Crystal growers steer heater power and pull speed by the temperature of the melt or the crystal's edge. They need a fixed infrared pyrometer that stands outside the puller, looks in through its quartz viewport and reports all day without drifting. The operator must see exactly which spot is measured, refocus by hand and carry on without recalibrating. The front glass must be easy to wipe, and the optics and electronics must come out without opening the water circuit.

The puller's bracket, which does the aiming, has a flat face that runs away from the line of sight toward the furnace at 17°. Two M6 screws come up through it, 40 mm apart across the line of sight, with their midpoint 168.6 mm from that line. The site offers 24 V through a five-pin M12 cordset (IEC 61076-2-101), which also carries 4-20 mA and IO-Link, and clamped hoses of 6 mm bore for water and filtered air.

The maker is an instrument firm with its own machining, sheet-metal, welding and assembly shops. Outside suppliers offer castings, mouldings, pressings, extrusions, printed parts, coatings, circuit boards and optics.

| Target | Value |
|---|---|
| Yearly volume | 1,000 |
| Size with hose fittings, without hoses | 200 mm along the sight, 250 mm high, 150 mm across |
| Mass | 3.5 kg at most |
| Measuring range | 900-1,600 °C |
| Measured spot | 1/100 of the distance or less |
| Working distance | 0.6 m and beyond |
| Focusing effort | under 0.1 N·m, bare fingers |
| Surroundings | 180 °C |
| Water | 15-25 °C, 2-4 bar, 1-3 L/min; relief valve at 6 bar |
| Air | 2-6 bar, up to 5 Nm³/h |
| Sealing when closed | IP67 |
| Push anywhere on the body | 100 N, no lasting bend |
| Tug on a hose end | 50 N |

**Design reasoning**

**What the furnace side asks for**

The body has roughly 0.06 m² of outside surface. At 15 W/m²K and 160 K above the water it takes in 0.06 × 15 × 160 = 144 W. One litre a minute carries 70 W/K, so the water warms by only 2 °C. The quantity of water is ample; what matters is that it reaches all round the body.

The relief valve sets the pressure case at 6 bar. The worst knock is 100 N sideways on the top of the body, because the bracket is far below the line of sight.

**One lens for measuring and for aiming**

Quartz passes the near infrared but blocks long wavelengths, so a silicon photodiode behind a 0.70-0.97 µm filter suits the viewport. Visible light stays free for the eye.

A separate sighting telescope is the simple choice. Two 25 mm lenses need about 30 mm between axes. If they are set to agree at 0.6 m, they disagree by 30 × 0.4/0.6 = 20 mm at 1 m, which is more than the measured spot. So one objective serves both. A dichroic plate at 45° turns the infrared sideways to a pinhole and lets visible light through to a reticle. Both lie 19 mm from the plate, so a sharp aiming circle means a sharp measurement if the lens focuses both alike.

With a focal length of 50 mm, the 1/100 spot allows a pinhole of 0.5 mm. I take 0.4, which gives 1/125 at infinity and better when closer.

**Focusing without touching the calibration**

Moving the detector would mean flexing its connections and moving the board. A focus ring at the front would sit in the heat and cut through the air path. So the objective moves, driven from the cool rear.

Focusing from infinity to 0.6 m takes 4.5 mm. The slide has 6 mm, which reaches 0.47 m. It is brass, 31.95 in a 32 bore, and a dog-point screw in a slot keeps it from turning and stops both ends. An M22 × 1.5 thread on the focus ring drives it in four turns and locks itself.

A 12 N wave washer holds the ring's collar against a shoulder. Two rubbing faces at 17.5 mm radius and a friction of 0.15 give 12 × 2 × 0.15 × 0.0175 = 0.063 N·m.

If the lens rim limited the light, the reading would change with focus. A fixed 3.6 mm stop, 12 mm before the pinhole, limits it instead. Even at full travel the cone is 18.3 mm across at the lens, inside the clear 22.

**Water all round, hoses on one side**

The simplest jacket has its outlet opposite its inlet. The fitting tips stand 110 mm from the axis, so opposite fittings span 220 mm. Turned to 45° they still take 160 mm of the 150 allowed. Both ports therefore sit on one side, and a baffle sends the water round to a gap on the far side and back.

The liner, with its end lands and baffle, is one turned piece of 304 stainless inside a 2 mm shell. The passage is 4.5 mm deep, and 4 mm at the middle of the baffle's gap. At 6 bar the shell carries 0.6 × 43/2 = 13 MPa.

A close-fitting aluminium casing, 0.05 mm a side, holds the optics inside the liner. It comes out without opening a water joint.

**Air across the glass**

Air enters a collar in front of the jacket, fills a ring chamber and leaves through a 1.05 mm gap round the casing's boss. It then turns inward over the quartz window and out through the nose. The nose unscrews for wiping. Its 68 mm step covers the collar's screws.

The collar is aluminium because mass matters here. It holds about 146 cm³, and in stainless it would add 0.77 kg and break the limit.

**A back that opens for the fingers**

Sealing a turning knob and a moving eyepiece needs two sliding seals. One screwed cap with a static O-ring covers both, and a window in it lets the operator check the aim while it is closed. The cap sits in a well with 17 mm of finger room round its grip. It touches neither setting, so both stay put.

**Reaching the bracket**

The foot is weakest where the ribs begin on its 8 mm web, which is 36.6 mm wide there. A 100 N push on top of the collar acts 170 mm away: 17,000/(36.6 × 8²/6) = 44 MPa in the plain web, and about 50 at the low start of the ribs with twist. A356 yields at roughly 80 MPa when cold, even without heat treatment. A plain 3 mm stainless strip of that width would see 310 MPa and bend.

**Making a thousand a year**

- **Round pieces** are turned from bar or tube and milled where needed, which suits this volume and the fits. Aluminium is anodised, with the sliding fits masked. Threads get reliefs and seals get lead-ins.
- **The jacket** is TIG welded. Welding pulls it out of true, so its rear face and bore are finished afterwards.
- **The foot** is gravity die cast, since milling it would turn most of a 125 × 72 × 56 block into chips. It needs draft, fillets and stock on its machined faces.
- **The oval insets** are laser-cut sheet.

**What is bought**

Lenses, windows, dichroic plate, reticle, filter, pinhole, photodiode, M12 connector, wave washer, cable clip, seals and screws are bought in. The photodiode is soldered straight into the board. The connector's five potted leads plug into the board, with enough slack to do this while the cover stands beside the tube.

**Order of assembly**

1. Weld the shell to the liner, then the sockets and pad to the shell; finish the bore and pressure test.
2. Seal the window into the casing, slide it in from the rear, and fit collar and nose.
3. Build slide, holder, eyepiece and focus ring as one unit and push it into the optical tube.
4. Fit the detector and board, and align the detector on a collimator.
5. Plug in the lead, screw the tube to the cover, then clip the lead down.
6. Insert this core, calibrate and close the cap. Fit hose barbs and foot.

**Check against the brief**

- **Volume:** the processes suit 1,000 a year; not costed.
- **Size:** met, at 180 of 200 mm along the sight, 223 of 250 high and 128 of 150 across.
- **Mass:** met, 2.9 kg of 3.5.
- **Range:** designed for 800-1,800 °C; to be tested on a blackbody.
- **Spot:** 1/125 at worst by geometry, against 1/100; not shown until lens blur, in the infrared too, is tested.
- **Working distance:** 0.47 m to infinity with a focal length of exactly 50 mm. The far end has no spare travel: a lens of 49.5 mm would reach only 5 m. The objective's seat must move back by part of the 1.5 mm spare at the near end, then be tested with real lenses.
- **Reading unchanged by focus:** the stop provides for it; to be tested.
- **Focusing effort:** 0.063 N·m plus a little thread drag; to be tested with grease.
- **180 °C surroundings:** to be tested. The connector's outer end is cooled only through the cover.
- **Water:** 3 L/min runs at 4 m/s through the 4 mm fittings, a dynamic head of 0.08 bar. The 7 mm barbs suit the 6 mm hoses. Flow and tightness at 6 bar are to be tested.
- **Air:** the narrowest place is the fitting's 4 mm bore, which passes far more than 5 Nm³/h at 2 bar, so a throttle in the supply must set the flow; to be tested.
- **IP67:** O-rings are squeezed 17-23%; to be tested.
- **100 N push:** about 50 MPa in the foot, against roughly 80 cold. Not shown at 180 °C: the hot yield must be found, and the web thickened if it is too low.
- **50 N hose tug:** 106 MPa in the barb's neck, which yields at about 205; the socket's weld on the thin shell is to be tested.
- **24 V cordset:** the plug is a five-pin M12 and fits; the 4-20 mA and IO-Link signals, and their drift, are to be tested.
- **Bracket, wiping, core removal:** met. The sole lies at 17°, its M6 holes 40 mm apart and 50 + 118.6 = 168.6 mm from the line. Three cover screws free the core.

Some weak spots stay open. The baffle clears the shell by 0.1 mm, so some water takes the short way; if the far side runs hot on test, the baffle must fit closer. The air gap is larger in area than the chamber feeding it, so air may favour the inlet side; the nose must narrow the gap. The instrument is unsealed while it is being focused. It has no flow sensor, so an outside flow switch must cut its power when the water fails. That doesn't stop the heating, so the buyer must say whether the site has such a switch and how the instrument then leaves the heat.

design.py (build123d, millimetres) builds the pieces and their assembly, and ends with product, the parts list, where each made piece names the folder of its shop programs. Its other words: bodies: what moves as one, the first standing still; joins: how the copies of a body hold; joints: a tree, each at 0 in the pose drawn; after: joints that move first; holds_by: the pair that keeps a setting, or hand, or load; flexible: thin and springy; stops: copies that meet at the end of a range; couples: gears, screws, belts and cables; order: each copy with the way it comes from, and how far; show: about six seconds of the product at work; stands: false if it is held, hung or bolted down; mounted: what a wall, door or bench holds; comes_out: pulls right out; along: threaded on before the wire is fixed; part_of: the larger machine; yearly: how many are made in a year; spec: the ratings, loads, sizes and flows of such a product; harnesses: wires and cables with their ends, holds and runs, cut to length. Part 1 of 2:

FILE: design.py
"""Water-cooled infrared pyrometer with air purge and rear focusing.

Instrument axes: Z along the line of sight, 0 at the jacket's rear face; X toward the foot.
Each round piece is built about Z from its own rear face; a name in _Z is a place on the instrument.
"""
from functools import cache
from math import asin, atan2, cos, degrees, hypot, radians, sin, tan

from build123d import *


EDGE = 0.5  # broken edge
PLAY = 0.05  # sliding fits, taken off the shaft
SLIP = 0.1  # spigots and glass seats
LOOSE = 0.4  # room round what is centred elsewhere
CORD, GLAND, GLAND_W = 1.5, 1.15, 2.2  # O-ring cord, groove depth and width
LEAD_L, LEAD_ANGLE, SEAL_DEPTH = 0.7, 30, 1.3  # the cone that leads an O-ring into its port, and where the ring sits
FINE, RELIEF, RELIEF_DROP = 0.75, 1.5, 1.2  # fine pitch, its relief's width and loss of diameter

# Water jacket
JACKET_D, JACKET_L, SHELL_L, SHELL_WALL = 90, 72, 70, 2
SHELL_BORE = JACKET_D - 2 * SHELL_WALL
LINER_D, LINER_BORE, LAND_D = 77, 72, SHELL_BORE - 0.2
REAR_LAND, FRONT_LAND, LIP_D, LIP_L, LINER_TAP = 10, 8, 68, 3, 6
BAFFLE_Z, BAFFLE_T, LINER_V, SHELL_V = 32, 2, 1, 1.5  # the rear seam fills a V and is faced flush
WATER_ANGLE, WATER_Z, PORT_D = -45, (8.5, 57), 8
SOCKET_D, SOCKET_L, SOCKET_BORE, SOCKET_FOOT = 11, 18, 5, 13
BARB_M, BARB_PITCH, BARB_STUB, BARB_NECK, BARB_TAP = 8, 1, 10.5, 6.5, 12.5
BARB_L, BARB_AF, BARB_HEX, BARB_CONE = 47, 10, 6, 6
BARB_D, BARB_ROOT, BARB_BORE, TOOTH, TEETH = 7, 6.2, 4, 6, 3  # for hose of 6 bore

# Purge collar and nose
COLLAR_D, COLLAR_Z, CONE_Z, NOSE_Z, CONE_D = 96, 67, 94, 100, 70
STEP_D, STEP_L, NOSE_D, NOSE_L = 68, 13, 43, 41
NOSE_BORE, NOSE_M, NOSE_PITCH, NOSE_STUB = 32, 48, 1, 13
AIR_ANGLE, AIR_Z, AIR_SEAT, BARB_SPOT = -40, 83, 47, 14
CHAMBER_Z, AIR_GAP, COLLAR_BORE = 78, 1, JACKET_D + 1  # the bore clears the welded tube
COLLAR_SCREWS, COLLAR_SCREW_R, COLLAR_SCREW_Z, CASING_TAP = (0, 120, 240), 29.5, 93.5, 9.5

# Rear cover and cap
COVER_D, COVER_L, COVER_EDGE = 92, 39, 1.5
SLOT_ANGLE, SLOT_W, SLOT_L, COVER_SCREW_R = -90, 8.5, 23.5, 39.5
COVER_SCREWS = [SLOT_ANGLE + a for a in (0, 120, 240)]
SPIGOT_L, COVER_SEAL_Z, COVER_BORE, WELL_D, WELL_Z, TUBE_Z = 6, 2, 62, 67, -18.5, -10.5
PLUG_Z, PLUG_D, PLUG_L, PLUG_SEAT, PLUG_CAP_D, PLUG_CAP_L = -9, 12.5, 15.5, 45, 13, 16
PLUG_M, PLUG_NECK, PLUG_STUB, PLUG_SPOT, PLUG_TAP = 10, 8.5, 11, 13, 12.5
PLUG_HOLE = 22  # passes the lead's crimp housing, and runs on under the wires as a deburred trough in the floor
CAP_M, CAP_PITCH, CAP_NECK, CAP_NECK_L, CAP_STUB, CAP_GLAND = 32, 1.5, 30, 2.5, 7.5, 1.25
GRIP_D, BRIM_D, BRIM_L, CAP_BORE, CAP_SEAT = 33, 37, 2, 26, WELL_Z + COVER_L
SIGHT_D, SIGHT_CLEAR, CAP_LIP = 25, 20, 1  # the cap's window

# Casing and front window
CASING_BORE, WALL_Z, BOSS_D, CASING_L, BOSS_SEAL_Z = 68, 58, 40, 93, 74
WINDOW_D, WINDOW_T, WINDOW_Z, CLEAR_D, WINDOW_SEAL_D = 32, 2, 86, 25, 27
WINDOW_M, RING_L, NOTCH, NOTCH_H = 34, 4.5, 2, 1

# Optical tube and focus
TUBE_D, TUBE_BORE, TUBE_L, FLAT_X, FLAT_END_Z, FLANGE_D, FLANGE_T = 44, 32, 76.5, 21, 57, 58, 3.5
TUBE_SCREWS, TUBE_SCREW_R, TUBE_TAP = (60, 180, 300), 25.5, 5.3
STROKE, FOCUS_M, FOCUS_PITCH = 6, 22, 1.5  # from infinity to 0.47 m
SLIDE_Z, SLIDE_L, NUT_L, SLIDE_BORE = -3.5, 78.5, 8, FOCUS_M - FOCUS_PITCH
FORK_W, FORK_END_Z, FORK_R = 23, 49, 3.5
KEY_Z, KEY_SEAT, KEY_SPOT, KEY_L, DOG_D, DOG_L, KEY_PLAY = 60, 20.2, 5, 4, 2, 1.5, 0.3
KEY_FLOOR = KEY_SEAT - KEY_L - DOG_L - KEY_PLAY
LENS_D, LENS_Z, LENS_EDGE, LENS_CROWN, LENS_M, LENS_CLEAR = 25, 63.5, 6.7, 2.5, 27, 22
KNOB_Z, KNOB_D, KNOB_BORE, THRUST_D, THRUST_T, STEM_END_Z = -26.5, 25, 17, 38, 2.5, 11
WAVE_BORE, WAVE_T, WAVE_GAP, WAVES = 33, 0.3, 1.5, 3  # 3.2 high when free, it presses with 12 N

# Splitter, reticle and eyepiece
HOLDER_Z, HOLDER_L, HOLDER_BORE, HUB_D, HUB_L = 11.5, 34, 10, 20, 2.5
SET_D, SET_L, SET_X, SET_Z = 3, 6, 14.5, 18  # the holder's set screw
RETICLE_D, RETICLE_T, RETICLE_Z, PINHOLE_X = 12, 1.5, 18.5, 19
SPLITTER, SPLITTER_Z = (20, 16, 1), RETICLE_Z + PINHOLE_X  # both images lie equally far from the plate
SLEEVE_Z, SLEEVE_D, SLEEVE_BORE, SLEEVE_THREAD, SLEEVE_NUT, SLEEVE_AF, SLEEVE_FLAT = -22, 16, 12.7, 5, 6, 15, 5
DIOPTRE, EYE_M, EYE_PITCH = 2, 12, 1  # the eyepiece screws 2 mm (2.2 dioptres) each way
CUP_Z, CUP_D, CUP_RIM, CUP_NUT, CUP_END_Z = -33, 20, 4, 6, SLEEVE_Z - DIOPTRE  # fully out, it is 1 clear of the cap's window
EYE_Z, HEAD_Z, EYE_L, EYE_BORE = CUP_END_Z - CUP_NUT, SLEEVE_Z + SLEEVE_NUT + DIOPTRE, 25, 8
OCULAR_D, OCULAR_T, OCULAR_Z, EYE_SEAL_Z, EYE_SEAL = 9, 3, -13, -8.5, (11, 1.5)

# Detector
DETECTOR_Z = SPLITTER_Z - 0.3  # the plate shifts the visible image by as much
STOP_X, STOP_D, STOP_T, SNOUT_D, SNOUT_BORE = 7, 3.6, 0.5, 7, 4.5  # a fixed cone of 9 degrees, inside the objective at every focus
DETECTOR_X, DETECTOR_D, DETECTOR_FLANGE, DETECTOR_W, DETECTOR_T = 16.5, 10, 23, 12, 1.5
DETECTOR_SPAN, ALIGN = 17, 0.4  # two M2 screws, and how far the socket shifts under them
FILTER_D, FILTER_T, FOIL_T = 5.5, 1.5, 0.1
TAB_ANGLE, TAB_R, TAB_SLOT, TAB_DEPTH = 45, 4.4, 1.5, 1.2  # room for the index tab of a TO-46 can

# Circuit board
BOARD_Z, BOARD_L, BOARD_W, BOARD_T, SPACER_L = 9, 48, 38, 1.6, 3
BOARD_X, BOARD_SCREW_Z, BOARD_HOLE, ACCESS_D, LEAD_PITCH = FLAT_X + SPACER_L, (21, 53), 3.2, 5, 2.54

# Connector lead: its service loop lies along the optical tube, on the side away from the amplifier and the regulator
CLIP_ANGLE, CLIP_Z = 90, 16  # a driver reaches the clip past the board and the cover
CLIP_BORE, CLIP_W, CLIP_T, CLIP_REACH, CLIP_HOLE = 2.8, 6.4, 0.8, 6, 2.9  # screwed shut, it squeezes the sleeve of 2.9
PORT_RUN, PORT_WAY = 51, [(28, 16, -6), (27, 40, -1.5), (26, 64, 3)]  # free length; radius, angle and z on the way to the clip
BOARD_RUN, BOARD_WAY = 66, [(25, 70, 25), (25, 55, 27.5), (25, 40, 24), (25, 37, 8), (26, 20, -1.5)]  # and on to the board

# Pad and foot
PAD_Z, PAD_L, PAD_W, PAD_X, PAD_R = 35, 40, 40, 50, 3
PAD_HOLES = 26, 26  # four M4
PLATE_T, WEB_T, WEB_REAR, WEB_FRONT, WAIST_X, WAIST_R, FLARE = 7, 8, -11.5, 17, 28, 120, 10.5
SOLE_X, SOLE_TILT, BASE_Y, BASE_W, BASE_ROOT, BASE_EDGE = 114, 17, (-12.5, 36), 72, 23, 12.5
BASE_M, BASE_HOLE_Y, BASE_SPAN = 6, 15, 40
RIB_X, RIB_Y, RIB_T, RIB_H = 72, 3, 6, 31
OVAL, OVAL_AT, OVAL_RIM, OVAL_H, INSET_T = (47, 23), (37, 3), 2.2, 1.5, 0.8
DRAFT, CAST_R, STOCK, SEAT_Z = 2, 2, 1.8, 8


def section(*corners):
    """Half section of a round piece: corners are (diameter, z) or (diameter, z, chamfer)."""
    with BuildSketch() as half:
        Polygon(*[(d / 2, z) for d, z, *_ in corners], align=None)
        for d, z, size in [c for c in corners if len(c) == 3]:
            chamfer(half.vertices().sort_by_distance((d / 2, z))[0], size)
    return Plane.XZ * half.sketch


def groove(d, root, z, width):
    """The four corners of a groove, in rising order."""
    return [(d, z), (root, z), (root, z + width), (d, z + width)]


def side(x, z, way=1):
    """A plane across X, facing out toward the foot (way 1) or away from it (-1)."""
    return Plane((way * x, 0, z), x_dir=(0, 0, 1), z_dir=(way, 0, 0))


def solid(*corners):
    """A plain round body or hole."""
    with BuildPart(mode=Mode.PRIVATE) as p:
        revolve(section(*corners), Axis.Z)
    return p.part


def tapped(d, pitch, depth):
    """A blind tapped hole below z = 0: the thread, the drill's run-on and its point."""
    core, end = d - pitch, depth + 1.6 * pitch
    return solid((0, 0), (d, 0), (d, -depth), (core, -depth), (core, -end), (0, -end - 0.18 * core))


def mouth(d, z, way=1):
    """The corners of an O-ring's port from its face at z inward: lead-in and bore. It opens toward +Z (way 1) or -Z."""
    return [(d + 2 * LEAD_L * tan(radians(LEAD_ANGLE)), z), (d, z - way * LEAD_L), (d, z - way * GLAND_W)]


def port(spot, neck, thread, depth, pitch, through):
    """A spot face at z = 0, the O-ring's mouth and the thread below it."""
    return solid((0, spot), (spot, spot), (spot, 0), *mouth(neck + 2 * GLAND, 0), (thread, -GLAND_W), (thread, -depth),
                 (thread - pitch, -depth), (thread - pitch, -through), (0, -through))


def make_liner():
    """Inner wall, both end rings and the baffle in one; the ports lie along +X. Rear face and bore are finished after welding."""
    front, lip = JACKET_L - FRONT_LAND, JACKET_L - LIP_L
    with BuildPart() as p:
        revolve(section((LINER_BORE, 0, EDGE), (LAND_D, 0, LINER_V),
                        *groove(LAND_D, LINER_D, REAR_LAND, BAFFLE_Z - REAR_LAND),
                        *groove(LAND_D, LINER_D, BAFFLE_Z + BAFFLE_T, front - BAFFLE_Z - BAFFLE_T),
                        (LAND_D, JACKET_L, EDGE), (LIP_D, JACKET_L), (LIP_D, lip), (LINER_BORE, lip)), Axis.Z)
        with BuildSketch(side(LINER_D / 2, WATER_Z[0])):  # inlet notch in the rear land
            Circle(PORT_D / 2)
        with BuildSketch(side(LINER_D / 2 + EDGE, BAFFLE_Z + BAFFLE_T / 2, -1)):  # gap in the baffle
            Rectangle(2 * BAFFLE_T, LINER_D)
        extrude(amount=JACKET_D, mode=Mode.SUBTRACT)
        with PolarLocations(COVER_SCREW_R, 3, SLOT_ANGLE - WATER_ANGLE):
            add(tapped(4, 0.7, LINER_TAP), rotation=(180, 0, 0), mode=Mode.SUBTRACT)
    return p.part


def make_shell():
    with BuildPart() as p:
        revolve(section((SHELL_BORE, 0, SHELL_V), (JACKET_D, 0), (JACKET_D, SHELL_L), (SHELL_BORE, SHELL_L)), Axis.Z)
        with BuildSketch(*[side(0, z) for z in WATER_Z]):
            Circle(PORT_D / 2)
        extrude(amount=JACKET_D, mode=Mode.SUBTRACT)
    return p.part


def make_water_socket():
    """Its flared foot is welded to the shell."""
    spigot, floor = PORT_D - SLIP, SOCKET_L - BARB_TAP
    with BuildPart() as p:
        revolve(section((SOCKET_BORE, -SHELL_WALL), (spigot, -SHELL_WALL), (spigot, 0), (SOCKET_FOOT, 0), (SOCKET_FOOT, EDGE), (SOCKET_D, 2),
                        (SOCKET_D, SOCKET_L, 0.2), *mouth(BARB_NECK + 2 * GLAND, SOCKET_L), (BARB_M, SOCKET_L - GLAND_W), (BARB_M, floor),
                        (BARB_M - BARB_PITCH, floor), (BARB_M - BARB_PITCH, floor - 2), (SOCKET_BORE, floor - 2)), Axis.Z)
    return p.part


def make_barb():
    corners = BARB_AF / cos(radians(30))
    teeth = [c for k in range(TEETH, 0, -1) for c in ((BARB_ROOT, BARB_L - k * TOOTH - 1), (BARB_D, BARB_L - k * TOOTH + 0.5))]
    with BuildPart() as p:
        revolve(section((BARB_BORE, -BARB_STUB), (BARB_M, -BARB_STUB, 0.7), (BARB_M, -GLAND_W), (BARB_NECK, -GLAND_W), (BARB_NECK, 0),
                        (corners, 0, 0.3), (corners, BARB_HEX, 0.7), (BARB_AF - 1, BARB_HEX), (BARB_D, BARB_HEX + BARB_CONE),
                        (BARB_D, BARB_L - (TEETH + 1) * TOOTH + 0.5), *teeth, (BARB_ROOT, BARB_L), (BARB_BORE, BARB_L)), Axis.Z)
        with BuildSketch():
            Circle(corners)
            RegularPolygon(BARB_AF / 2, 6, major_radius=False, mode=Mode.SUBTRACT)
        extrude(amount=BARB_HEX, mode=Mode.SUBTRACT)
    return p.part


def make_pad():
    """The foot's face is z = 0; the saddle lies above it."""
    with BuildPart() as p:
        with BuildSketch():
            RectangleRounded(PAD_L, PAD_W, PAD_R)
            with GridLocations(*PAD_HOLES, 2, 2):
                Circle(4 / 2, mode=Mode.SUBTRACT)
        extrude(amount=PAD_W / 2)
        with Locations((0, 0, PAD_X)):
            Cylinder(JACKET_D / 2, JACKET_L, rotation=(0, 90, 0), mode=Mode.SUBTRACT)
    return p.part


def make_collar():
    """The air port lies along +X."""
    seat, chamber, front = JACKET_L - COLLAR_Z, CHAMBER_Z - COLLAR_Z, NOSE_Z - COLLAR_Z
    thread = front - NOSE_STUB - RELIEF
    with BuildPart() as p:
        revolve(section((COLLAR_BORE, 0), (COLLAR_D, 0, EDGE), (COLLAR_D, CONE_Z - COLLAR_Z), (CONE_D, front), (NOSE_M, front),
                        (NOSE_M, thread), (NOSE_M - NOSE_PITCH, thread), (NOSE_M - NOSE_PITCH, chamber), (BOSS_D, chamber),
                        (BOSS_D, seat, EDGE), (COLLAR_BORE, seat)), Axis.Z)
        with Locations(side(AIR_SEAT, AIR_Z - COLLAR_Z)):
            add(port(BARB_SPOT, BARB_NECK, BARB_M, BARB_TAP, BARB_PITCH, AIR_SEAT - BOSS_D / 2), mode=Mode.SUBTRACT)
        with Locations((0, 0, front)), PolarLocations(COLLAR_SCREW_R, 3, -AIR_ANGLE):
            CounterBoreHole(4.5 / 2, 8 / 2, NOSE_Z - COLLAR_SCREW_Z)
    return p.part


def make_nose():
    """The step's rear face is z = 0; the stub rings the casing's boss with the purge gap."""
    skirt, roof = BOSS_D + 2 * AIR_GAP, CASING_L + 3 - NOSE_Z
    with BuildPart() as p:
        revolve(section((skirt, -NOSE_STUB), (NOSE_M, -NOSE_STUB, 0.7), *groove(NOSE_M, NOSE_M - 1.5, -2, 2)[:3], (STEP_D, 0),
                        (STEP_D, STEP_L, EDGE), (NOSE_D, STEP_L), (NOSE_D, NOSE_L, EDGE), (NOSE_BORE, NOSE_L, EDGE),
                        (NOSE_BORE, roof), (skirt, roof)), Axis.Z)
    return p.part


def make_casing():
    """A close fit in the liner, which cools it."""
    shoulder, front, boss = JACKET_L - LIP_L, JACKET_L - EDGE, BOSS_D - SLIP
    register, throat = TUBE_Z + TUBE_L + 1, WINDOW_Z - 4
    seal_d, thread = WINDOW_SEAL_D + 2 * CORD, WINDOW_Z + WINDOW_T - EDGE
    with BuildPart() as p:
        revolve(section((CASING_BORE, EDGE, EDGE), (LINER_BORE - SLIP, EDGE, 0.3), (LINER_BORE - SLIP, shoulder, EDGE), (LIP_D - LOOSE, shoulder),
                        (LIP_D - LOOSE, front), (boss, front), *groove(boss, BOSS_D - 2 * GLAND, BOSS_SEAL_Z, GLAND_W), (boss, CASING_L, EDGE),
                        (WINDOW_M, CASING_L), (WINDOW_M, thread), (WINDOW_D + SLIP, thread), (WINDOW_D + SLIP, WINDOW_Z),
                        (seal_d, WINDOW_Z), (seal_d, WINDOW_Z - GLAND), (CLEAR_D, WINDOW_Z - GLAND), (CLEAR_D, throat),
                        (TUBE_BORE + 2, throat), (TUBE_BORE + 2, register), (TUBE_D + LOOSE, register), (TUBE_D + LOOSE, WALL_Z, 4),
                        (CASING_BORE, WALL_Z)), Axis.Z)
        with Locations((0, 0, front)), PolarLocations(COLLAR_SCREW_R, 3):
            add(tapped(4, 0.7, CASING_TAP), mode=Mode.SUBTRACT)
    return p.part


def make_retainer(thread, bore):
    with BuildPart() as p:
        revolve(section((bore, 0), (thread, 0, EDGE), (thread, RING_L, EDGE), (bore, RING_L)), Axis.Z)
        with Locations((0, 0, RING_L)):  # spanner notches
            Box(2 * thread, NOTCH, 2 * NOTCH_H, mode=Mode.SUBTRACT)
    return p.part


def make_window_ring():
    return make_retainer(WINDOW_M, WINDOW_SEAL_D)


def make_lens_ring():
    return make_retainer(LENS_M, LENS_CLEAR)


def make_cover():
    """The face on the jacket is z = 0; the connector lies along +X. The well leaves room for fingers round the cap."""
    rear, spigot = -COVER_L, CASING_BORE - SLIP
    with BuildPart() as p:
        revolve(section((WELL_D, rear, EDGE), (COVER_D, rear, COVER_EDGE), (COVER_D, 0, 0.3), (spigot, 0),
                        *groove(spigot, CASING_BORE - 2 * GLAND, COVER_SEAL_Z, GLAND_W), (spigot, SPIGOT_L, EDGE), (COVER_BORE, SPIGOT_L),
                        (COVER_BORE, TUBE_Z), (CAP_M, TUBE_Z), (CAP_M, WELL_Z + GLAND_W), *mouth(CAP_NECK + 2 * CAP_GLAND, WELL_Z, -1)[::-1],
                        (WELL_D, WELL_Z)), Axis.Z)
        with BuildSketch(Plane.XY.offset(rear)):  # screw slots
            with PolarLocations(COVER_SCREW_R + SLOT_W, 3, SLOT_ANGLE):
                SlotCenterToCenter(2 * SLOT_W, SLOT_W)
        extrude(amount=SLOT_L, mode=Mode.SUBTRACT)
        with PolarLocations(COVER_SCREW_R, 3, SLOT_ANGLE):
            Hole(4.5 / 2)
        with Locations((0, 0, TUBE_Z)), PolarLocations(TUBE_SCREW_R, 3, TUBE_SCREWS[0]):
            add(tapped(3, 0.5, TUBE_TAP), mode=Mode.SUBTRACT)
        with Locations(side(PLUG_SEAT, PLUG_Z)):
            add(port(PLUG_SPOT, PLUG_NECK, PLUG_M, PLUG_TAP, FINE, PLUG_HOLE), mode=Mode.SUBTRACT)
    return p.part


def make_cap():
    """A thimble over knob and eyepiece; its greased thread takes two turns before the seal enters. The knurl is not drawn"""
    brim, neck, end, pane = CAP_SEAT - BRIM_L, CAP_SEAT + CAP_NECK_L, CAP_SEAT + CAP_STUB, CAP_LIP + WINDOW_T
    with BuildPart() as p:
        revolve(section((SIGHT_CLEAR, 0, 0.3), (GRIP_D, 0, 1), (GRIP_D, brim), (BRIM_D, brim, EDGE), (BRIM_D, CAP_SEAT), (CAP_NECK, CAP_SEAT),
                        (CAP_NECK, neck), (CAP_M, neck), (CAP_M, end, 1), (CAP_BORE, end, EDGE), (CAP_BORE, pane),
                        (SIGHT_D + SLIP, pane), (SIGHT_D + SLIP, CAP_LIP), (SIGHT_CLEAR, CAP_LIP)), Axis.Z)
    return p.part


def make_optical_tube():
    """The rear recess holds the focus ring's collar and its wave washer."""
    recess, shoulder, detector = THRUST_D + LOOSE, WAVE_GAP + THRUST_T, DETECTOR_Z - TUBE_Z
    with BuildPart() as p:
        revolve(section((recess, 0), (FLANGE_D, 0, 0.3), (FLANGE_D, FLANGE_T), (TUBE_D, FLANGE_T), (TUBE_D, TUBE_L, EDGE), (TUBE_BORE, TUBE_L, EDGE),
                        (TUBE_BORE, shoulder, EDGE), (recess, shoulder)), Axis.Z)
        with PolarLocations(TUBE_SCREW_R, 3, TUBE_SCREWS[0]):
            Hole(3.4 / 2)
        with BuildSketch(side(FLAT_X, 0)):
            Rectangle(2 * (FLAT_END_Z - TUBE_Z), FLANGE_D)
        with BuildSketch(side(0, detector)):
            Circle(DETECTOR_D / 2 + ALIGN + SLIP)
            with GridLocations(DETECTOR_SPAN, 0, 2, 1):
                Circle(2 / 2)
        with BuildSketch(*[side(0, z - TUBE_Z) for z in BOARD_SCREW_Z]):
            Circle(2.5 / 2)
        with BuildSketch(*[side(0, z - TUBE_Z, -1) for z in (SET_Z, KEY_Z)]):
            Circle(SET_D / 2)
        with BuildSketch(side(KEY_SEAT, KEY_Z - TUBE_Z, -1)):
            Circle(KEY_SPOT / 2)
        with BuildSketch(side(0, CLIP_Z - TUBE_Z).rotated((0, 0, CLIP_ANGLE))):  # M2.5 for the lead's clip, deburred in the bore
            Circle(2.5 / 2)
        extrude(amount=TUBE_D, mode=Mode.SUBTRACT)
    return p.part


def make_slide():
    d, seat, fork = TUBE_BORE - PLAY, LENS_Z - SLIDE_Z, FORK_END_Z - SLIDE_Z - NUT_L
    thread, nut = seat + LENS_EDGE - RELIEF, NUT_L + FORK_R + EDGE
    with BuildPart() as p:
        revolve(section((FOCUS_M, 0), (d, 0, EDGE), (d, SLIDE_L, EDGE), (LENS_M, SLIDE_L), (LENS_M, thread), (LENS_D + SLIP, thread),
                        (LENS_D + SLIP, seat), (SLIDE_BORE, seat), (SLIDE_BORE, nut), (FOCUS_M, nut)), Axis.Z)
        with BuildSketch(side(-TUBE_BORE, NUT_L + fork / 2)):  # passes the splitter holder
            RectangleRounded(fork, FORK_W, FORK_R)
        with BuildSketch(side(KEY_FLOOR, KEY_Z - STROKE / 2 - SLIDE_Z, -1)):  # key slot, stops both ends of the stroke
            SlotOverall(STROKE + DOG_D, DOG_D + KEY_PLAY)
        extrude(amount=2 * TUBE_BORE, mode=Mode.SUBTRACT)
    return p.part


def make_focus_ring():
    """Collar and thread run in damping grease. The knob's knurl is not drawn"""
    pilot, root = TUBE_BORE - PLAY, FOCUS_M - 2.2
    collar, stem, end = TUBE_Z + WAVE_GAP - KNOB_Z, SLIDE_Z - EDGE - KNOB_Z, STEM_END_Z - KNOB_Z
    with BuildPart() as p:
        revolve(section((KNOB_BORE, 0), (KNOB_D, 0, EDGE), (KNOB_D, collar), (THRUST_D, collar), (THRUST_D, collar + THRUST_T, 0.3),
                        (pilot, collar + THRUST_T), (pilot, stem, 0.3), (root, stem), (root, stem + 2.5), (FOCUS_M, stem + 2.5),
                        (FOCUS_M, end, 1), (KNOB_BORE, end)), Axis.Z)
    return p.part


SPLITTER_FACE = Plane((0, 0, SPLITTER_Z - HOLDER_Z), x_dir=(1, 0, -1), z_dir=(1, 0, 1))


def make_holder():
    d, reticle = TUBE_BORE - PLAY, RETICLE_Z - HOLDER_Z
    with BuildPart() as p:
        revolve(section((SLEEVE_D, 0), (HUB_D, 0), (HUB_D, HUB_L), (d, HUB_L), (d, HOLDER_L), (HOLDER_BORE, HOLDER_L), (HOLDER_BORE, reticle),
                        (RETICLE_D + SLIP, reticle), (RETICLE_D + SLIP, SLEEVE_THREAD), (SLEEVE_D, SLEEVE_THREAD)), Axis.Z)
        Box(2 * d, FORK_W - 2 * SLIP, 2 * HOLDER_L, mode=Mode.INTERSECT)
        split(bisect_by=SPLITTER_FACE, keep=Keep.BOTTOM)
        with Locations(SPLITTER_FACE):  # the splitter's seat
            Box(SPLITTER[0] + 2 * SLIP, d, 2 * SPLITTER[2], mode=Mode.SUBTRACT)
        with BuildSketch(side(SET_X, SET_Z - HOLDER_Z, -1)):
            Circle((SET_D + SLIP) / 2)
        extrude(amount=d, mode=Mode.SUBTRACT)
    return p.part


def make_sleeve():
    """The two faces of its nut stop the eyepiece."""
    end = HOLDER_Z + SLEEVE_THREAD - SLEEVE_Z
    with BuildPart() as p:
        revolve(section((EYE_M, 0), (SLEEVE_D, 0, 0.3), *groove(SLEEVE_D, SLEEVE_D - RELIEF_DROP, end - SLEEVE_THREAD - RELIEF, RELIEF),
                        (SLEEVE_D, end, EDGE), (SLEEVE_BORE, end, EDGE), (SLEEVE_BORE, SLEEVE_NUT), (EYE_M, SLEEVE_NUT)), Axis.Z)
        with GridLocations(0, SLEEVE_AF + SLEEVE_D, 1, 2):  # spanner flats
            Box(SLEEVE_D, SLEEVE_D, 2 * SLEEVE_FLAT, mode=Mode.SUBTRACT)
    return p.part


def make_eyepiece_tube():
    """Thread and drag ring are greased."""
    d, head, seat = SLEEVE_BORE - PLAY, HEAD_Z - EYE_Z, OCULAR_Z - EYE_Z
    with BuildPart() as p:
        revolve(section((EYE_BORE, 0), (EYE_M, 0, 0.7), *groove(EYE_M, EYE_M - 1.4, head - RELIEF, RELIEF)[:3], (d, head),
                        *groove(d, EYE_SEAL[0], EYE_SEAL_Z - EYE_Z, EYE_SEAL[1]), (d, EYE_L, 0.3),
                        (OCULAR_D + SLIP, EYE_L), (OCULAR_D + SLIP, seat), (EYE_BORE, seat)), Axis.Z)
    return p.part


def make_eye_cup():
    """The rim's knurl is not drawn"""
    floor, end = EYE_Z - CUP_Z, CUP_END_Z - CUP_Z
    with BuildPart() as p:
        revolve(section((EYE_BORE, 0, 2), (CUP_D, 0, EDGE), (CUP_D, CUP_RIM), (SLEEVE_D, CUP_RIM), (SLEEVE_D, end, 0.3),
                        (EYE_M, end), (EYE_M, floor), (EYE_BORE, floor)), Axis.Z)
    return p.part


def make_detector_socket():
    """z = 0 is the aperture stop, which keeps the reading the same at every focus."""
    neck, flange, floor = DETECTOR_X - STOP_X, FLAT_X - STOP_X, PINHOLE_X - FILTER_T - STOP_X
    top = flange + DETECTOR_T
    with BuildPart() as p:
        revolve(section((STOP_D, 0), (SNOUT_D, 0, 0.3), (SNOUT_D, neck), (DETECTOR_D, neck, EDGE), (DETECTOR_D, flange), (DETECTOR_FLANGE, flange),
                        (DETECTOR_FLANGE, top), (FILTER_D + SLIP, top), (FILTER_D + SLIP, floor), (SNOUT_BORE, floor),
                        (SNOUT_BORE, STOP_T), (STOP_D, STOP_T)), Axis.Z)
        Box(2 * DETECTOR_FLANGE, DETECTOR_W, 2 * top, mode=Mode.INTERSECT)
        with GridLocations(DETECTOR_SPAN, 0, 2, 1):
            Hole(2 / 2 + ALIGN)
        with BuildSketch(Plane.XY.offset(top)), PolarLocations(TAB_R / 2, 1, TAB_ANGLE):
            SlotOverall(TAB_R, TAB_SLOT)
        extrude(amount=-TAB_DEPTH, mode=Mode.SUBTRACT)
    return p.part


def make_board():
    """x runs along the line of sight from the rear edge."""
    with BuildPart() as p:
        with BuildSketch():
            RectangleRounded(BOARD_L, BOARD_W, 1, align=(Align.MIN, Align.CENTER))
            with Locations(*[(z - BOARD_Z, 0) for z in BOARD_SCREW_Z]):
                Circle(BOARD_HOLE / 2, mode=Mode.SUBTRACT)
            with Locations((DETECTOR_Z - BOARD_Z, 0)):
                with GridLocations(LEAD_PITCH, 0, 2, 1):
                    Circle(0.7 / 2, mode=Mode.SUBTRACT)
                with GridLocations(DETECTOR_SPAN, 0, 2, 1):  # a driver reaches the socket's screws
                    Circle(ACCESS_D / 2, mode=Mode.SUBTRACT)
        extrude(amount=BOARD_T)
    return p.part


# The foot lies with its parting on XY: x away from the pad, y along the line of sight.
def sole(y):
    return SOLE_X + y * tan(radians(SOLE_TILT))


SOLE = Plane((sole(BASE_HOLE_Y), BASE_HOLE_Y, 0), x_dir=(0, 0, 1), z_dir=(cos(radians(SOLE_TILT)), -sin(radians(SOLE_TILT)), 0))


@cache
def make_foot_casting():
    """The foot as cast, with stock on the pad's face, the screw seats and the sole."""
    top, web, (rear, front) = BASE_W / 2, WEB_T / 2, BASE_Y
    inner, outer, end = BASE_ROOT + 1, STOCK + top * tan(radians(DRAFT)), sole(WEB_FRONT) - 5
    with BuildPart() as base:
        with BuildSketch():
            Polygon((sole(rear) - inner, rear), (sole(rear) + outer, rear), (sole(front) + outer, front), (sole(front) - inner, front), align=None)
        extrude(amount=top, taper=DRAFT)
        split(bisect_by=Plane((SOLE_X - BASE_ROOT, 0, 0), z_dir=(top, -top * tan(radians(SOLE_TILT)), BASE_EDGE - BASE_ROOT)))
        fillet(base.edges().filter_by_position(Axis.Z, 1, BASE_W), 1)
    with BuildPart() as plate:
        with BuildSketch(), Locations((PLATE_T / 2, 0)):
            Rectangle(PLATE_T + 2 * STOCK, PAD_L)
        extrude(amount=PAD_W / 2, taper=DRAFT)
        fillet(plate.edges().filter_by(Axis.X).group_by(Axis.Z)[-1], PAD_R)
    with BuildPart() as rib:
        crest = Plane((RIB_X, 0, web), z_dir=(web - RIB_H, 0, sole(RIB_Y) - BASE_EDGE - RIB_X))
        with BuildSketch(), Locations((0, RIB_Y)):
            Rectangle(sole(RIB_Y) - BASE_EDGE + 2, RIB_T, align=(Align.MIN, Align.CENTER))
        extrude(amount=top, taper=DRAFT)
        split(bisect_by=crest, keep=Keep.BOTTOM)
    with BuildPart() as p:
        with BuildSketch() as outline:  # web
            Polygon((PLATE_T / 2, WEB_REAR), (sole(WEB_REAR) - 5, WEB_REAR), (end, WEB_FRONT + (end - WAIST_X) * tan(radians(FLARE))),
                    (WAIST_X, WEB_FRONT), (PLATE_T / 2, WEB_FRONT), align=None)
            fillet(outline.vertices().sort_by_distance((WAIST_X, WEB_FRONT))[0], WAIST_R)
        extrude(amount=web, taper=DRAFT)
        add([plate.part, base.part, rib.part])
        fillet(p.edges().filter_by(lambda e: e.center().Z > 1 and e.is_interior), CAST_R)
        with BuildSketch(Plane.XY.offset(web)), Locations(OVAL_AT):  # oval rim
            Ellipse(OVAL[0] / 2 + OVAL_RIM, OVAL[1] / 2 + OVAL_RIM)
        with BuildSketch(Plane.XY.offset(web + OVAL_H)), Locations(OVAL_AT):
            Ellipse(OVAL[0] / 2 + OVAL_RIM - 0.2, OVAL[1] / 2 + OVAL_RIM - 0.2)
        loft()
        with BuildSketch(Plane.XY.offset(web + OVAL_H - INSET_T)), Locations(OVAL_AT):
            Ellipse(OVAL[0] / 2 + 0.3, OVAL[1] / 2 + 0.3)
        extrude(amount=INSET_T, mode=Mode.SUBTRACT)
        mirror(about=Plane.XY)  # far side
    return p.part


def make_foot():
    with BuildPart() as p:
        add(make_foot_casting())
        split(bisect_by=Plane.YZ, keep=Keep.TOP)
        split(bisect_by=SOLE, keep=Keep.BOTTOM)
        with BuildSketch(Plane.YZ.offset(PLATE_T)), GridLocations(0, 2 * SEAT_Z + PAD_W, 1, 2):  # screw seats
            Rectangle(2 * PAD_L, PAD_W)
        extrude(amount=2 * STOCK, mode=Mode.SUBTRACT)
        with Locations(Plane.YZ.offset(PLATE_T)), GridLocations(*PAD_HOLES, 2, 2):
            Hole(4.5 / 2, PLATE_T)
        with Locations(SOLE), GridLocations(BASE_SPAN, 0, 2, 1):  # M6 for the furnace's bracket
            Hole(BASE_M / 2, BASE_ROOT)
    return p.part


def make_inset():
    with BuildPart() as p:
        with BuildSketch():
            Ellipse(OVAL[0] / 2, OVAL[1] / 2)
        extrude(amount=INSET_T)
    return p.part


# Bought parts

def screw(d, length, head_d=0, head_h=0, crown=0, key=0):
    """A screw with a hexagon socket, or with a cross recess if it has no key."""
    with BuildPart() as p:
        head = [(d, 0), (head_d, 0), (head_d, head_h, crown)] if head_d else [(d, 0)]
        revolve(section((0, -length), (d, -length, 0.12 * d), *head, (0, head_h)), Axis.Z)
        with BuildSketch(Plane.XY.offset(head_h)):
            if key:
                RegularPolygon(key / 2, 6, major_radius=False)
            else:
                Rectangle(d, d / 5)
                Rectangle(d / 5, d)
        extrude(amount=-d / 3, mode=Mode.SUBTRACT)
    return p.part


def dog_screw():
    """DIN 922: it seats on its head, and the plain dog is the key."""
    with BuildPart() as p:
        revolve(section((0, -KEY_L - DOG_L), (DOG_D, -KEY_L - DOG_L), (DOG_D, -KEY_L), (SET_D, -KEY_L, 0.3), (SET_D, 0),
                        (4.5, 0), (4.5, 1.9, EDGE), (0, 1.9)), Axis.Z)
        with Locations((0, 0, 1.9)):
            Box(5, 0.5, 2, mode=Mode.SUBTRACT)
    return p.part


def wave_washer():
    """Its crests stand 0.2 into the collar that they press."""
    rise = (WAVE_GAP + 0.2 - WAVE_T) / 2
    rims = [Edge.make_spline([(d / 2 * cos(radians(a)), d / 2 * sin(radians(a)), rise * (1 + cos(radians(WAVES * a)))) for a in range(0, 360, 10)],
                             periodic=True) for d in (WAVE_BORE, THRUST_D)]
    return Solid.extrude(Face.make_surface_from_curves(*rims), (0, 0, WAVE_T))


def o_ring(bore, cord=CORD):
    return Torus((bore + cord) / 2, cord / 2)


def disc(d, thickness, bore=0):
    return solid((bore, 0), (d, 0), (d, thickness), (bore, thickness))


def lens(d, edge, crown, clear):
    with BuildPart() as p:
        with BuildSketch(Plane.XZ):
            with BuildLine():
                Polyline((0, edge + crown), (0, 0), (d / 2, 0), (d / 2, edge), (clear / 2, edge))
                TangentArc((0, edge + crown), (clear / 2, edge), tangent=(1, 0))
            make_face()
        revolve(axis=Axis.Z)
    return p.part


def photodiode():
    """TO-46 can, its window on z = 0."""
    with BuildPart() as p:
        revolve(section((0, 0), (4.7, 0), (4.7, 2.4), (5.4, 2.4), (5.4, 2.7), (0, 2.7)), Axis.Z)
        with BuildSketch(Plane.XY.offset(2.4)), PolarLocations(3, 1, TAB_ANGLE):  # index tab
            Rectangle(1.6, 1)
        extrude(amount=0.3)
        with BuildSketch(Plane.XY.offset(2.7)), GridLocations(LEAD_PITCH, 0, 2, 1):
            Circle(0.45 / 2)
        extrude(amount=BOARD_X + BOARD_T + 0.5 - PINHOLE_X - FOIL_T - 2.7)
    return p.part


PLUG_THREAD = 11  # M12 x 1, IEC 61076-2-101, under the cap
PLUG_PINS = [*PolarLocations(2.5, 4, 45), Pos()]  # A-coded, pins 1 to 5; a potted lead leaves behind each


def connector():
    mouth = PLUG_L + PLUG_THREAD
    with BuildPart() as p:
        revolve(section((0, -PLUG_STUB), (PLUG_M, -PLUG_STUB, EDGE), (PLUG_M, -GLAND_W), (PLUG_NECK, -GLAND_W), (PLUG_NECK, 0), (PLUG_D, 0),
                        (PLUG_D, PLUG_L, 0.2), (12, PLUG_L), (12, mouth, EDGE), (8.3, mouth), (8.3, mouth - 9), (0, mouth - 9)), Axis.Z)
        with BuildSketch(Plane.XY.offset(mouth - 9)), Locations(*PLUG_PINS):
            Circle(0.5)
        extrude(amount=6)
    return p.part


def connector_cap():
    with BuildPart() as p:
        revolve(section((12, 0), (PLUG_CAP_D + 0.6, 0), (PLUG_CAP_D + 0.6, PLUG_CAP_L, 1.5), (0, PLUG_CAP_L), (0, PLUG_THREAD), (12, PLUG_THREAD)), Axis.Z)
        with BuildSketch(Plane.XY.offset(2)), PolarLocations(PLUG_CAP_D / 2 + 1.3, 8):
            Circle(1.4)
        extrude(amount=PLUG_THREAD - 2, mode=Mode.SUBTRACT)
    return p.part


CLIP_EYE = (CLIP_REACH, CLIP_T + CLIP_BORE / 2)


def p_clip():
    """Both leaves lie under the screw; the lead runs along X."""
    with BuildPart() as p:
        with BuildSketch(Plane.YZ):
            with Locations((-CLIP_W / 2, 0)):
                Rectangle(CLIP_W / 2 + CLIP_REACH, 2 * CLIP_T, align=Align.MIN)
            with Locations(CLIP_EYE):
                Circle(CLIP_BORE / 2 + CLIP_T)
                Circle(CLIP_BORE / 2, mode=Mode.SUBTRACT)
        extrude(amount=CLIP_W / 2, both=True)
        Hole(CLIP_HOLE / 2)
    return p.part


REACH = PAD_X + sole(BASE_Y[1])
ROLL = degrees(asin(COLLAR_D / 2 / hypot(REACH, BASE_W / 2)) - atan2(BASE_W / 2, REACH))
POSE = Pos(Z=COLLAR_D / 2) * Rot(X=-90) * Rot(Z=ROLL)
FOOT = POSE * Plane((PAD_X, 0, PAD_Z), x_dir=(1, 0, 0), z_dir=(0, -1, 0)).location
BARB_SEATS = [(JACKET_D / 2 + SOCKET_L, z, WATER_ANGLE) for z in WATER_Z] + [(AIR_SEAT, AIR_Z, AIR_ANGLE)]


def on(z, turn=0):
    """A place on the line of sight."""
    return POSE * Pos(Z=z) * Rot(Z=turn)


def out(x, z, turn=0):
    """A place whose Z points away from the line of sight."""
    return on(0, turn) * side(x, z).location


def at(x, y, z, frame=POSE):
    return [round(v, 3) for v in (frame * Pos(x, y, z)).position]


def way(turn):
    return [cos(radians(turn + ROLL)), 0, -sin(radians(turn + ROLL))]

CLIP = out(TUBE_D / 2, CLIP_Z, CLIP_ANGLE)

if __name__ == "__main__":
    socket, barb, inset, back = make_water_socket(), make_barb(), make_inset(), Rot(X=180)
    socket_screws = [out(FLAT_X + DETECTOR_T, DETECTOR_Z) * place for place in GridLocations(DETECTOR_SPAN, 0, 2, 1)]
    assembly = Compound(children=[
        on(0, WATER_ANGLE) * make_liner(),  # Jacket liner-1
        on(0, WATER_ANGLE) * make_shell(),  # Jacket shell-1
        *[out(JACKET_D / 2, z, WATER_ANGLE) * socket for z in WATER_Z],  # Water socket
        *[out(*seat) * barb for seat in BARB_SEATS],  # Hose barb
        *[out(*seat) * Pos(Z=-SEAL_DEPTH) * o_ring(BARB_NECK) for seat in BARB_SEATS],  # Barb O-ring
        out(PAD_X, PAD_Z) * back * make_pad(),  # Pad-1
        FOOT * make_foot(),  # Foot-1
        *[FOOT * Pos(OVAL_AT) * Rot(X=a) * Pos(Z=WEB_T / 2 + OVAL_H - INSET_T) * inset for a in (0, 180)],  # Oval inset
        *[out(PAD_X + PLATE_T, PAD_Z) * place * screw(4, 12, 7.6, 2.2, 1.8, 2.5) for place in GridLocations(*PAD_HOLES, 2, 2)],  # Foot screw
        on(0) * make_casing(),  # Casing-1
        on(WINDOW_Z - GLAND / 2) * o_ring(WINDOW_SEAL_D),  # Window O-ring-1
        on(WINDOW_Z) * disc(WINDOW_D, WINDOW_T),  # Front window-1
        on(WINDOW_Z + WINDOW_T) * make_window_ring(),  # Window ring-1
        on(BOSS_SEAL_Z + GLAND_W / 2) * o_ring(37.5),  # Boss O-ring-1
        on(COLLAR_Z, AIR_ANGLE) * make_collar(),  # Purge collar-1
        *[on(COLLAR_SCREW_Z) * place * screw(4, 30, 7, 4, 0.4, 3) for place in PolarLocations(COLLAR_SCREW_R, 3)],  # Collar screw
        on(NOSE_Z) * make_nose(),  # Nose-1
        on(0) * make_cover(),  # Rear cover-1
        on(COVER_SEAL_Z + GLAND_W / 2) * o_ring(65.5),  # Cover O-ring-1
        *[on(SLOT_L - COVER_L, a) * Pos(X=COVER_SCREW_R) * back * screw(4, 20, 8, 3.1, 1.5) for a in COVER_SCREWS],  # Cover screw
        out(PLUG_SEAT, PLUG_Z) * connector(),  # Connector-1
        out(PLUG_SEAT - SEAL_DEPTH, PLUG_Z) * o_ring(PLUG_NECK),  # Connector O-ring-1
        out(PLUG_SEAT + PLUG_L, PLUG_Z) * connector_cap(),  # Connector cap-1
        on(-COVER_L) * make_cap(),  # Rear cap-1
        on(WELL_Z + SEAL_DEPTH) * o_ring(CAP_NECK),  # Cap O-ring-1
        on(CAP_LIP - COVER_L) * disc(SIGHT_D, WINDOW_T),  # Rear window-1
        on(TUBE_Z) * make_optical_tube(),  # Optical tube-1
        *[on(TUBE_Z + FLANGE_T) * place * screw(3, 8, 5.5, 3, 0.3, 2.5) for place in PolarLocations(TUBE_SCREW_R, 3, TUBE_SCREWS[0])],  # Tube screw
        out(SET_X + SET_L, SET_Z, 180) * screw(SET_D, SET_L, key=1.5),  # Set screw-1
        out(KEY_SEAT, KEY_Z, 180) * dog_screw(),  # Key screw-1
        on(SLIDE_Z) * make_slide(),  # Objective slide-1
        on(LENS_Z) * lens(LENS_D, LENS_EDGE, LENS_CROWN, LENS_CLEAR),  # Objective-1
        on(LENS_Z + LENS_EDGE) * make_lens_ring(),  # Lens ring-1
        on(KNOB_Z) * make_focus_ring(),  # Focus ring-1
        on(TUBE_Z) * wave_washer(),  # Wave washer-1
        on(HOLDER_Z) * make_holder(),  # Splitter holder-1
        on(HOLDER_Z) * SPLITTER_FACE.location * Pos(Z=-SPLITTER[2] / 2) * Box(*SPLITTER),  # Beam splitter-1
        on(RETICLE_Z - RETICLE_T) * disc(RETICLE_D, RETICLE_T),  # Reticle-1
        on(SLEEVE_Z) * make_sleeve(),  # Sleeve-1
        on(EYE_Z) * make_eyepiece_tube(),  # Eyepiece tube-1
        on(EYE_SEAL_Z + EYE_SEAL[1] / 2) * o_ring(EYE_SEAL[0], 1),  # Drag O-ring-1
        on(OCULAR_Z + OCULAR_T) * back * lens(OCULAR_D, OCULAR_T, 0.4, EYE_BORE),  # Eye lens-1
        on(CUP_Z) * make_eye_cup(),  # Eye cup-1
        out(STOP_X, DETECTOR_Z) * make_detector_socket(),  # Detector socket-1
        *[place * disc(5, 0.3, 2.2) for place in socket_screws],  # Socket washer
        *[place * Pos(Z=0.3) * screw(2, 6, 4, 1.6, 0.8) for place in socket_screws],  # Socket screw
        out(PINHOLE_X - FILTER_T, DETECTOR_Z) * disc(FILTER_D, FILTER_T),  # Band filter-1
        out(PINHOLE_X, DETECTOR_Z) * disc(FILTER_D, FOIL_T, 0.4),  # Pinhole-1
        out(PINHOLE_X + FOIL_T, DETECTOR_Z) * photodiode(),
        *[out(FLAT_X, z) * disc(5, SPACER_L, 2.7) for z in BOARD_SCREW_Z],  # Spacer
        out(BOARD_X, BOARD_Z) * make_board(),  # Board-1
        *[out(BOARD_X + BOARD_T, z) * screw(2.5, 8, 5, 2.1, 1) for z in BOARD_SCREW_Z],  # Board screw
        CLIP * p_clip(),  # Lead clip-1
        CLIP * Pos(Z=2 * CLIP_T) * disc(6, 0.5, 2.7),  # Clip washer-1
        CLIP * Pos(Z=2 * CLIP_T + 0.5) * screw(2.5, 6, 5, 2.1, 1),  # Clip screw-1
    ])

ALU, STEEL, BRASS = "aluminium 6061-T6", "stainless steel 304", "brass C360"
SATIN, BLACK, DULL = "anodised aluminium", "black anodised aluminium", "blackened brass"
FRONT, REAR, UP, DOWN = [0, 1, 0], [0, -1, 0], way(0), way(180)


def thread(male, d, pitch, start, end):
    return {"male": male, "d": d, "pitch": pitch, "from": [0, 0, start], "to": [0, 0, end]}


def made(name, material, finish, *threads):
    return {name: {"folder": name.lower().replace(" ", "_"), "material": material, "finish": finish, "threads": list(threads)}}


def glass(name, grams):
    return {"bought": name, "material": "glass", "finish": "clear", "grams": grams}


def seal(size, material="rubber FKM"):
    return {"bought": f"ORING {size}", "material": material}


def stainless(name):
    return {"bought": name, "material": STEEL, "finish": "stainless steel"}


def put(copies, direction, travel):
    return {"put": copies if isinstance(copies, list) else [copies], "from": direction, "travel": travel}


def every(name, count):
    return [f"{name}-{k + 1}" for k in range(count)]


def sealed(name, ring, k, direction):
    """The O-ring goes on the neck first, and the two into the port."""
    steps = [{"put": [f"{name}-{k}"]}, put(f"{ring}-{k}", [-v for v in direction], 15)]
    return {"group": f"{name} {k}", "steps": steps}, put(f"@{name} {k}", direction, 20)


def round_tube(places):
    return [at(r, 0, 0, on(z, turn)) for r, turn, z in places]


# Net, colour and amps of pins 1 to 5; each goes to the same way of the board's JST GH header. Both alarm loads return on pin 3.
LEADS = [("+24V", "brown", 0.3), ("LOOP", "white", 0.04), ("GND", "blue", 0.4), ("CQ", "black", 0.2), ("ALARM2", "grey", 0.15)]
POTTING = out(PLUG_SEAT - PLUG_STUB, PLUG_Z)
TURNS, EYE_TURNS = 360 * STROKE / FOCUS_PITCH, 360 * DIOPTRE / EYE_PITCH
CAP_OFF = 360 * 20  # the cap leaves its thread after three and a half turns and is then lifted clear
product = {
    "name": "Water-cooled infrared pyrometer",
    "yearly": 1000,
    "part_of": "crystal puller",
    "stands": False,
    "mounted": ["Foot-1"],
    "pieces": {
        **made("Jacket liner", STEEL, "stainless steel"),
        **made("Jacket shell", STEEL, "polished stainless steel"),
        **made("Water socket", STEEL, "stainless steel", thread(False, BARB_M, BARB_PITCH, SOCKET_L - GLAND_W, SOCKET_L - BARB_TAP)),
        **made("Hose barb", STEEL, "stainless steel", thread(True, BARB_M, BARB_PITCH, -GLAND_W, -BARB_STUB)),
        **made("Pad", STEEL, "stainless steel"),
        **made("Foot", "aluminium A356", "#16171c paint"),
        **made("Oval inset", "aluminium 5052-H32", SATIN),
        **made("Casing", ALU, BLACK, thread(False, WINDOW_M, FINE, WINDOW_Z + WINDOW_T, CASING_L)),
        **made("Window ring", ALU, BLACK, thread(True, WINDOW_M, FINE, 0, RING_L)),
        **made("Purge collar", ALU, SATIN, thread(False, NOSE_M, NOSE_PITCH, NOSE_Z - COLLAR_Z - NOSE_STUB, NOSE_Z - COLLAR_Z),
               {**thread(False, BARB_M, BARB_PITCH, 0, 0), "from": [AIR_SEAT - GLAND_W, 0, AIR_Z - COLLAR_Z], "to": [AIR_SEAT - BARB_TAP, 0, AIR_Z - COLLAR_Z]}),
        **made("Nose", ALU, SATIN, thread(True, NOSE_M, NOSE_PITCH, -NOSE_STUB, -2)),
        **made("Rear cover", ALU, SATIN, thread(False, CAP_M, CAP_PITCH, WELL_Z + GLAND_W, TUBE_Z)),
        **made("Rear cap", BRASS, "nickel", thread(True, CAP_M, CAP_PITCH, CAP_SEAT + CAP_NECK_L, CAP_SEAT + CAP_STUB)),
        **made("Optical tube", ALU, BLACK),
        **made("Objective slide", BRASS, DULL, thread(False, FOCUS_M, FOCUS_PITCH, 0, NUT_L), thread(False, LENS_M, FINE, LENS_Z + LENS_EDGE - SLIDE_Z, SLIDE_L)),
        **made("Lens ring", ALU, BLACK, thread(True, LENS_M, FINE, 0, RING_L)),
        **made("Focus ring", ALU, BLACK, thread(True, FOCUS_M, FOCUS_PITCH, SLIDE_Z + 2 - KNOB_Z, STEM_END_Z - KNOB_Z)),
        **made("Splitter holder", ALU, BLACK, thread(False, SLEEVE_D, FINE, 0, SLEEVE_THREAD)),
        **made("Sleeve", ALU, BLACK, thread(True, SLEEVE_D, FINE, HOLDER_Z - SLEEVE_Z, HOLDER_Z + SLEEVE_THREAD - SLEEVE_Z),
               thread(False, EYE_M, EYE_PITCH, 0, SLEEVE_NUT)),
        **made("Eyepiece tube", BRASS, DULL, thread(True, EYE_M, EYE_PITCH, 0, HEAD_Z - RELIEF - EYE_Z)),
        **made("Eye cup", ALU, BLACK, thread(False, EYE_M, EYE_PITCH, EYE_Z - CUP_Z, CUP_END_Z - CUP_Z)),
        **made("Detector socket", ALU, BLACK),
        **made("Board", "FR4", "green"),
        "Front window": glass("quartz window 32 x 2", 4),
        "Rear window": glass("glass window 25 x 2", 2.5),
        "Objective": glass("achromatic lens 25 mm, f 50", 11),
        "Eye lens": glass("achromatic lens 9 mm, f 30", 1),
        "Beam splitter": glass("dichroic hot mirror 20 x 16 x 1, 45 degrees", 1),
        "Reticle": glass("reticle 12 x 1.5 with aiming circle, on grey glass of density 2 against glare", 1),
        "Band filter": glass("band filter 0.70-0.97 um, 5.5 x 1.5", 0.1),
        "Pinhole": {**stainless("pinhole foil 0.4 mm, 5.5 x 0.1"), "grams": 0.02},
        "Photodiode": {"bought": "silicon photodiode TO-46, 1 mm2", "material": "Kovar", "finish": "nickel", "grams": 0.3},
        "Connector": {"bought": "M12 x 1 five-pin panel plug with potted AWG26 PTFE leads, 60 V 4 A, IP67", "material": "brass", "finish": "nickel", "grams": 22,
                      "threads": [thread(True, PLUG_M, FINE, -GLAND_W, -PLUG_STUB), thread(True, 12, 1, PLUG_L, PLUG_L + PLUG_THREAD)]},
        "Connector cap": {"bought": "M12 x 1 protective screw cap", "material": "PA6", "finish": "black plastic", "grams": 1,
                          "threads": [thread(False, 12, 1, 0, PLUG_THREAD)]},
        "Lead clip": {"bought": "nylon P-clip for cable of 3, 6.4 wide, heat-stabilised", "material": "PA6", "finish": "white plastic", "grams": 0.2},
        "Wave washer": {"bought": "wave spring washer 33 x 38 x 0.3, free height 3.2, 12 N at 1.5", "material": "stainless spring steel 301",
                        "finish": "stainless steel", "grams": 0.7, "flexible": True},
        "Spacer": {"bought": "brass spacer 5 x 2.7 x 3", "material": "brass", "finish": "brass", "grams": 0.3},
        "Barb O-ring": seal("6.5x1.5"), "Window O-ring": seal("27x1.5"), "Boss O-ring": seal("37.5x1.5"),
        "Cover O-ring": seal("65.5x1.5"), "Connector O-ring": seal("8.5x1.5"), "Drag O-ring": seal("11x1"),
        "Cap O-ring": seal("30x1.5", "silicone"),  # 50 Shore A and greased, so that fingers can turn the cap
        "Foot screw": {**stainless("ISO7380 M4x12"), "finish": "blackened steel"},
        "Collar screw": stainless("ISO4762 M4x30"), "Cover screw": stainless("ISO7045 M4x20"), "Tube screw": stainless("ISO4762 M3x8"),
        "Board screw": stainless("ISO7045 M2.5x8"), "Set screw": stainless("ISO4026 M3x6"),
        "Socket screw": stainless("ISO7045 M2x6"), "Socket washer": stainless("ISO7089 M2"),
        "Clip screw": stainless("ISO7045 M2.5x6"), "Clip washer": stainless("ISO7089 M2.5"),
        "Key screw": {**stainless("DIN 922 M3x4 pan head screw with dog point"), "grams": 0.4, "threads": [thread(True, SET_D, 0.5, 0, -KEY_L)]},
    },
    "bodies": {
        "frame": ["Jacket liner-1"],
        "cap": ["Rear cap-1", "Cap O-ring-1", "Rear window-1"],
        "ring": ["Focus ring-1"],
        "slide": ["Objective slide-1", "Objective-1", "Lens ring-1"],
        "eyepiece": ["Eyepiece tube-1", "Eye lens-1", "Eye cup-1", "Drag O-ring-1"],
    },
    "joins": [
        ["Jacket shell-1", "Jacket liner-1", "weld"],  # TIG, all round at both ends; the beads are not drawn
        *[[copy, "Jacket shell-1", "weld"] for copy in [*every("Water socket", 2), "Pad-1"]],  # TIG fillets
        *[[copy, "Foot-1", "glue"] for copy in every("Oval inset", 2)],  # silicone adhesive for 200 C
        ["Rear window-1", "Rear cap-1", "glue"],
        ["Beam splitter-1", "Splitter holder-1", "glue"],
        ["Reticle-1", "Splitter holder-1", "glue"],
        ["Eye lens-1", "Eyepiece tube-1", "glue"],
        ["Photodiode-1", "Detector socket-1", "glue"],
        ["Photodiode-1", "Board-1", "solder"],
        # Threads with locking compound of low strength
        ["Set screw-1", "Optical tube-1", "glue"],
        ["Sleeve-1", "Splitter holder-1", "glue"],
        ["Eye cup-1", "Eyepiece tube-1", "glue"],
        ["Lens ring-1", "Objective slide-1", "glue"],
        ["Connector-1", "Rear cover-1", "glue"],
    ],
    "joints": [
        {"name": "cap", "type": "screw", "on": "frame", "moves": "cap", "at": at(0, 0, -COVER_L), "axis": REAR, "pitch": CAP_PITCH,
         "range": [0, CAP_OFF], "comes_out": True, "holds_by": ["Cap O-ring-1", "Rear cover-1"]},
        {"name": "dioptre", "type": "screw", "on": "frame", "moves": "eyepiece", "at": at(0, 0, SLEEVE_Z), "axis": REAR, "pitch": EYE_PITCH,
         "range": [-EYE_TURNS, EYE_TURNS], "after": {"cap": CAP_OFF}, "holds_by": ["Drag O-ring-1", "Sleeve-1"]},
        {"name": "focus", "type": "hinge", "on": "frame", "moves": "ring", "at": at(0, 0, TUBE_Z + WAVE_GAP + THRUST_T), "axis": REAR,
         "range": [0, TURNS], "after": {"cap": CAP_OFF}, "holds_by": ["Wave washer-1", "Focus ring-1"]},
        {"name": "objective", "type": "slide", "on": "frame", "moves": "slide", "at": at(0, 0, KEY_Z), "axis": FRONT, "range": [0, STROKE]},
    ],
    "couples": [{"follows": "objective", "drive": "focus", "ratio": FOCUS_PITCH / 360, "between": ["Objective slide-1", "Focus ring-1"]}],
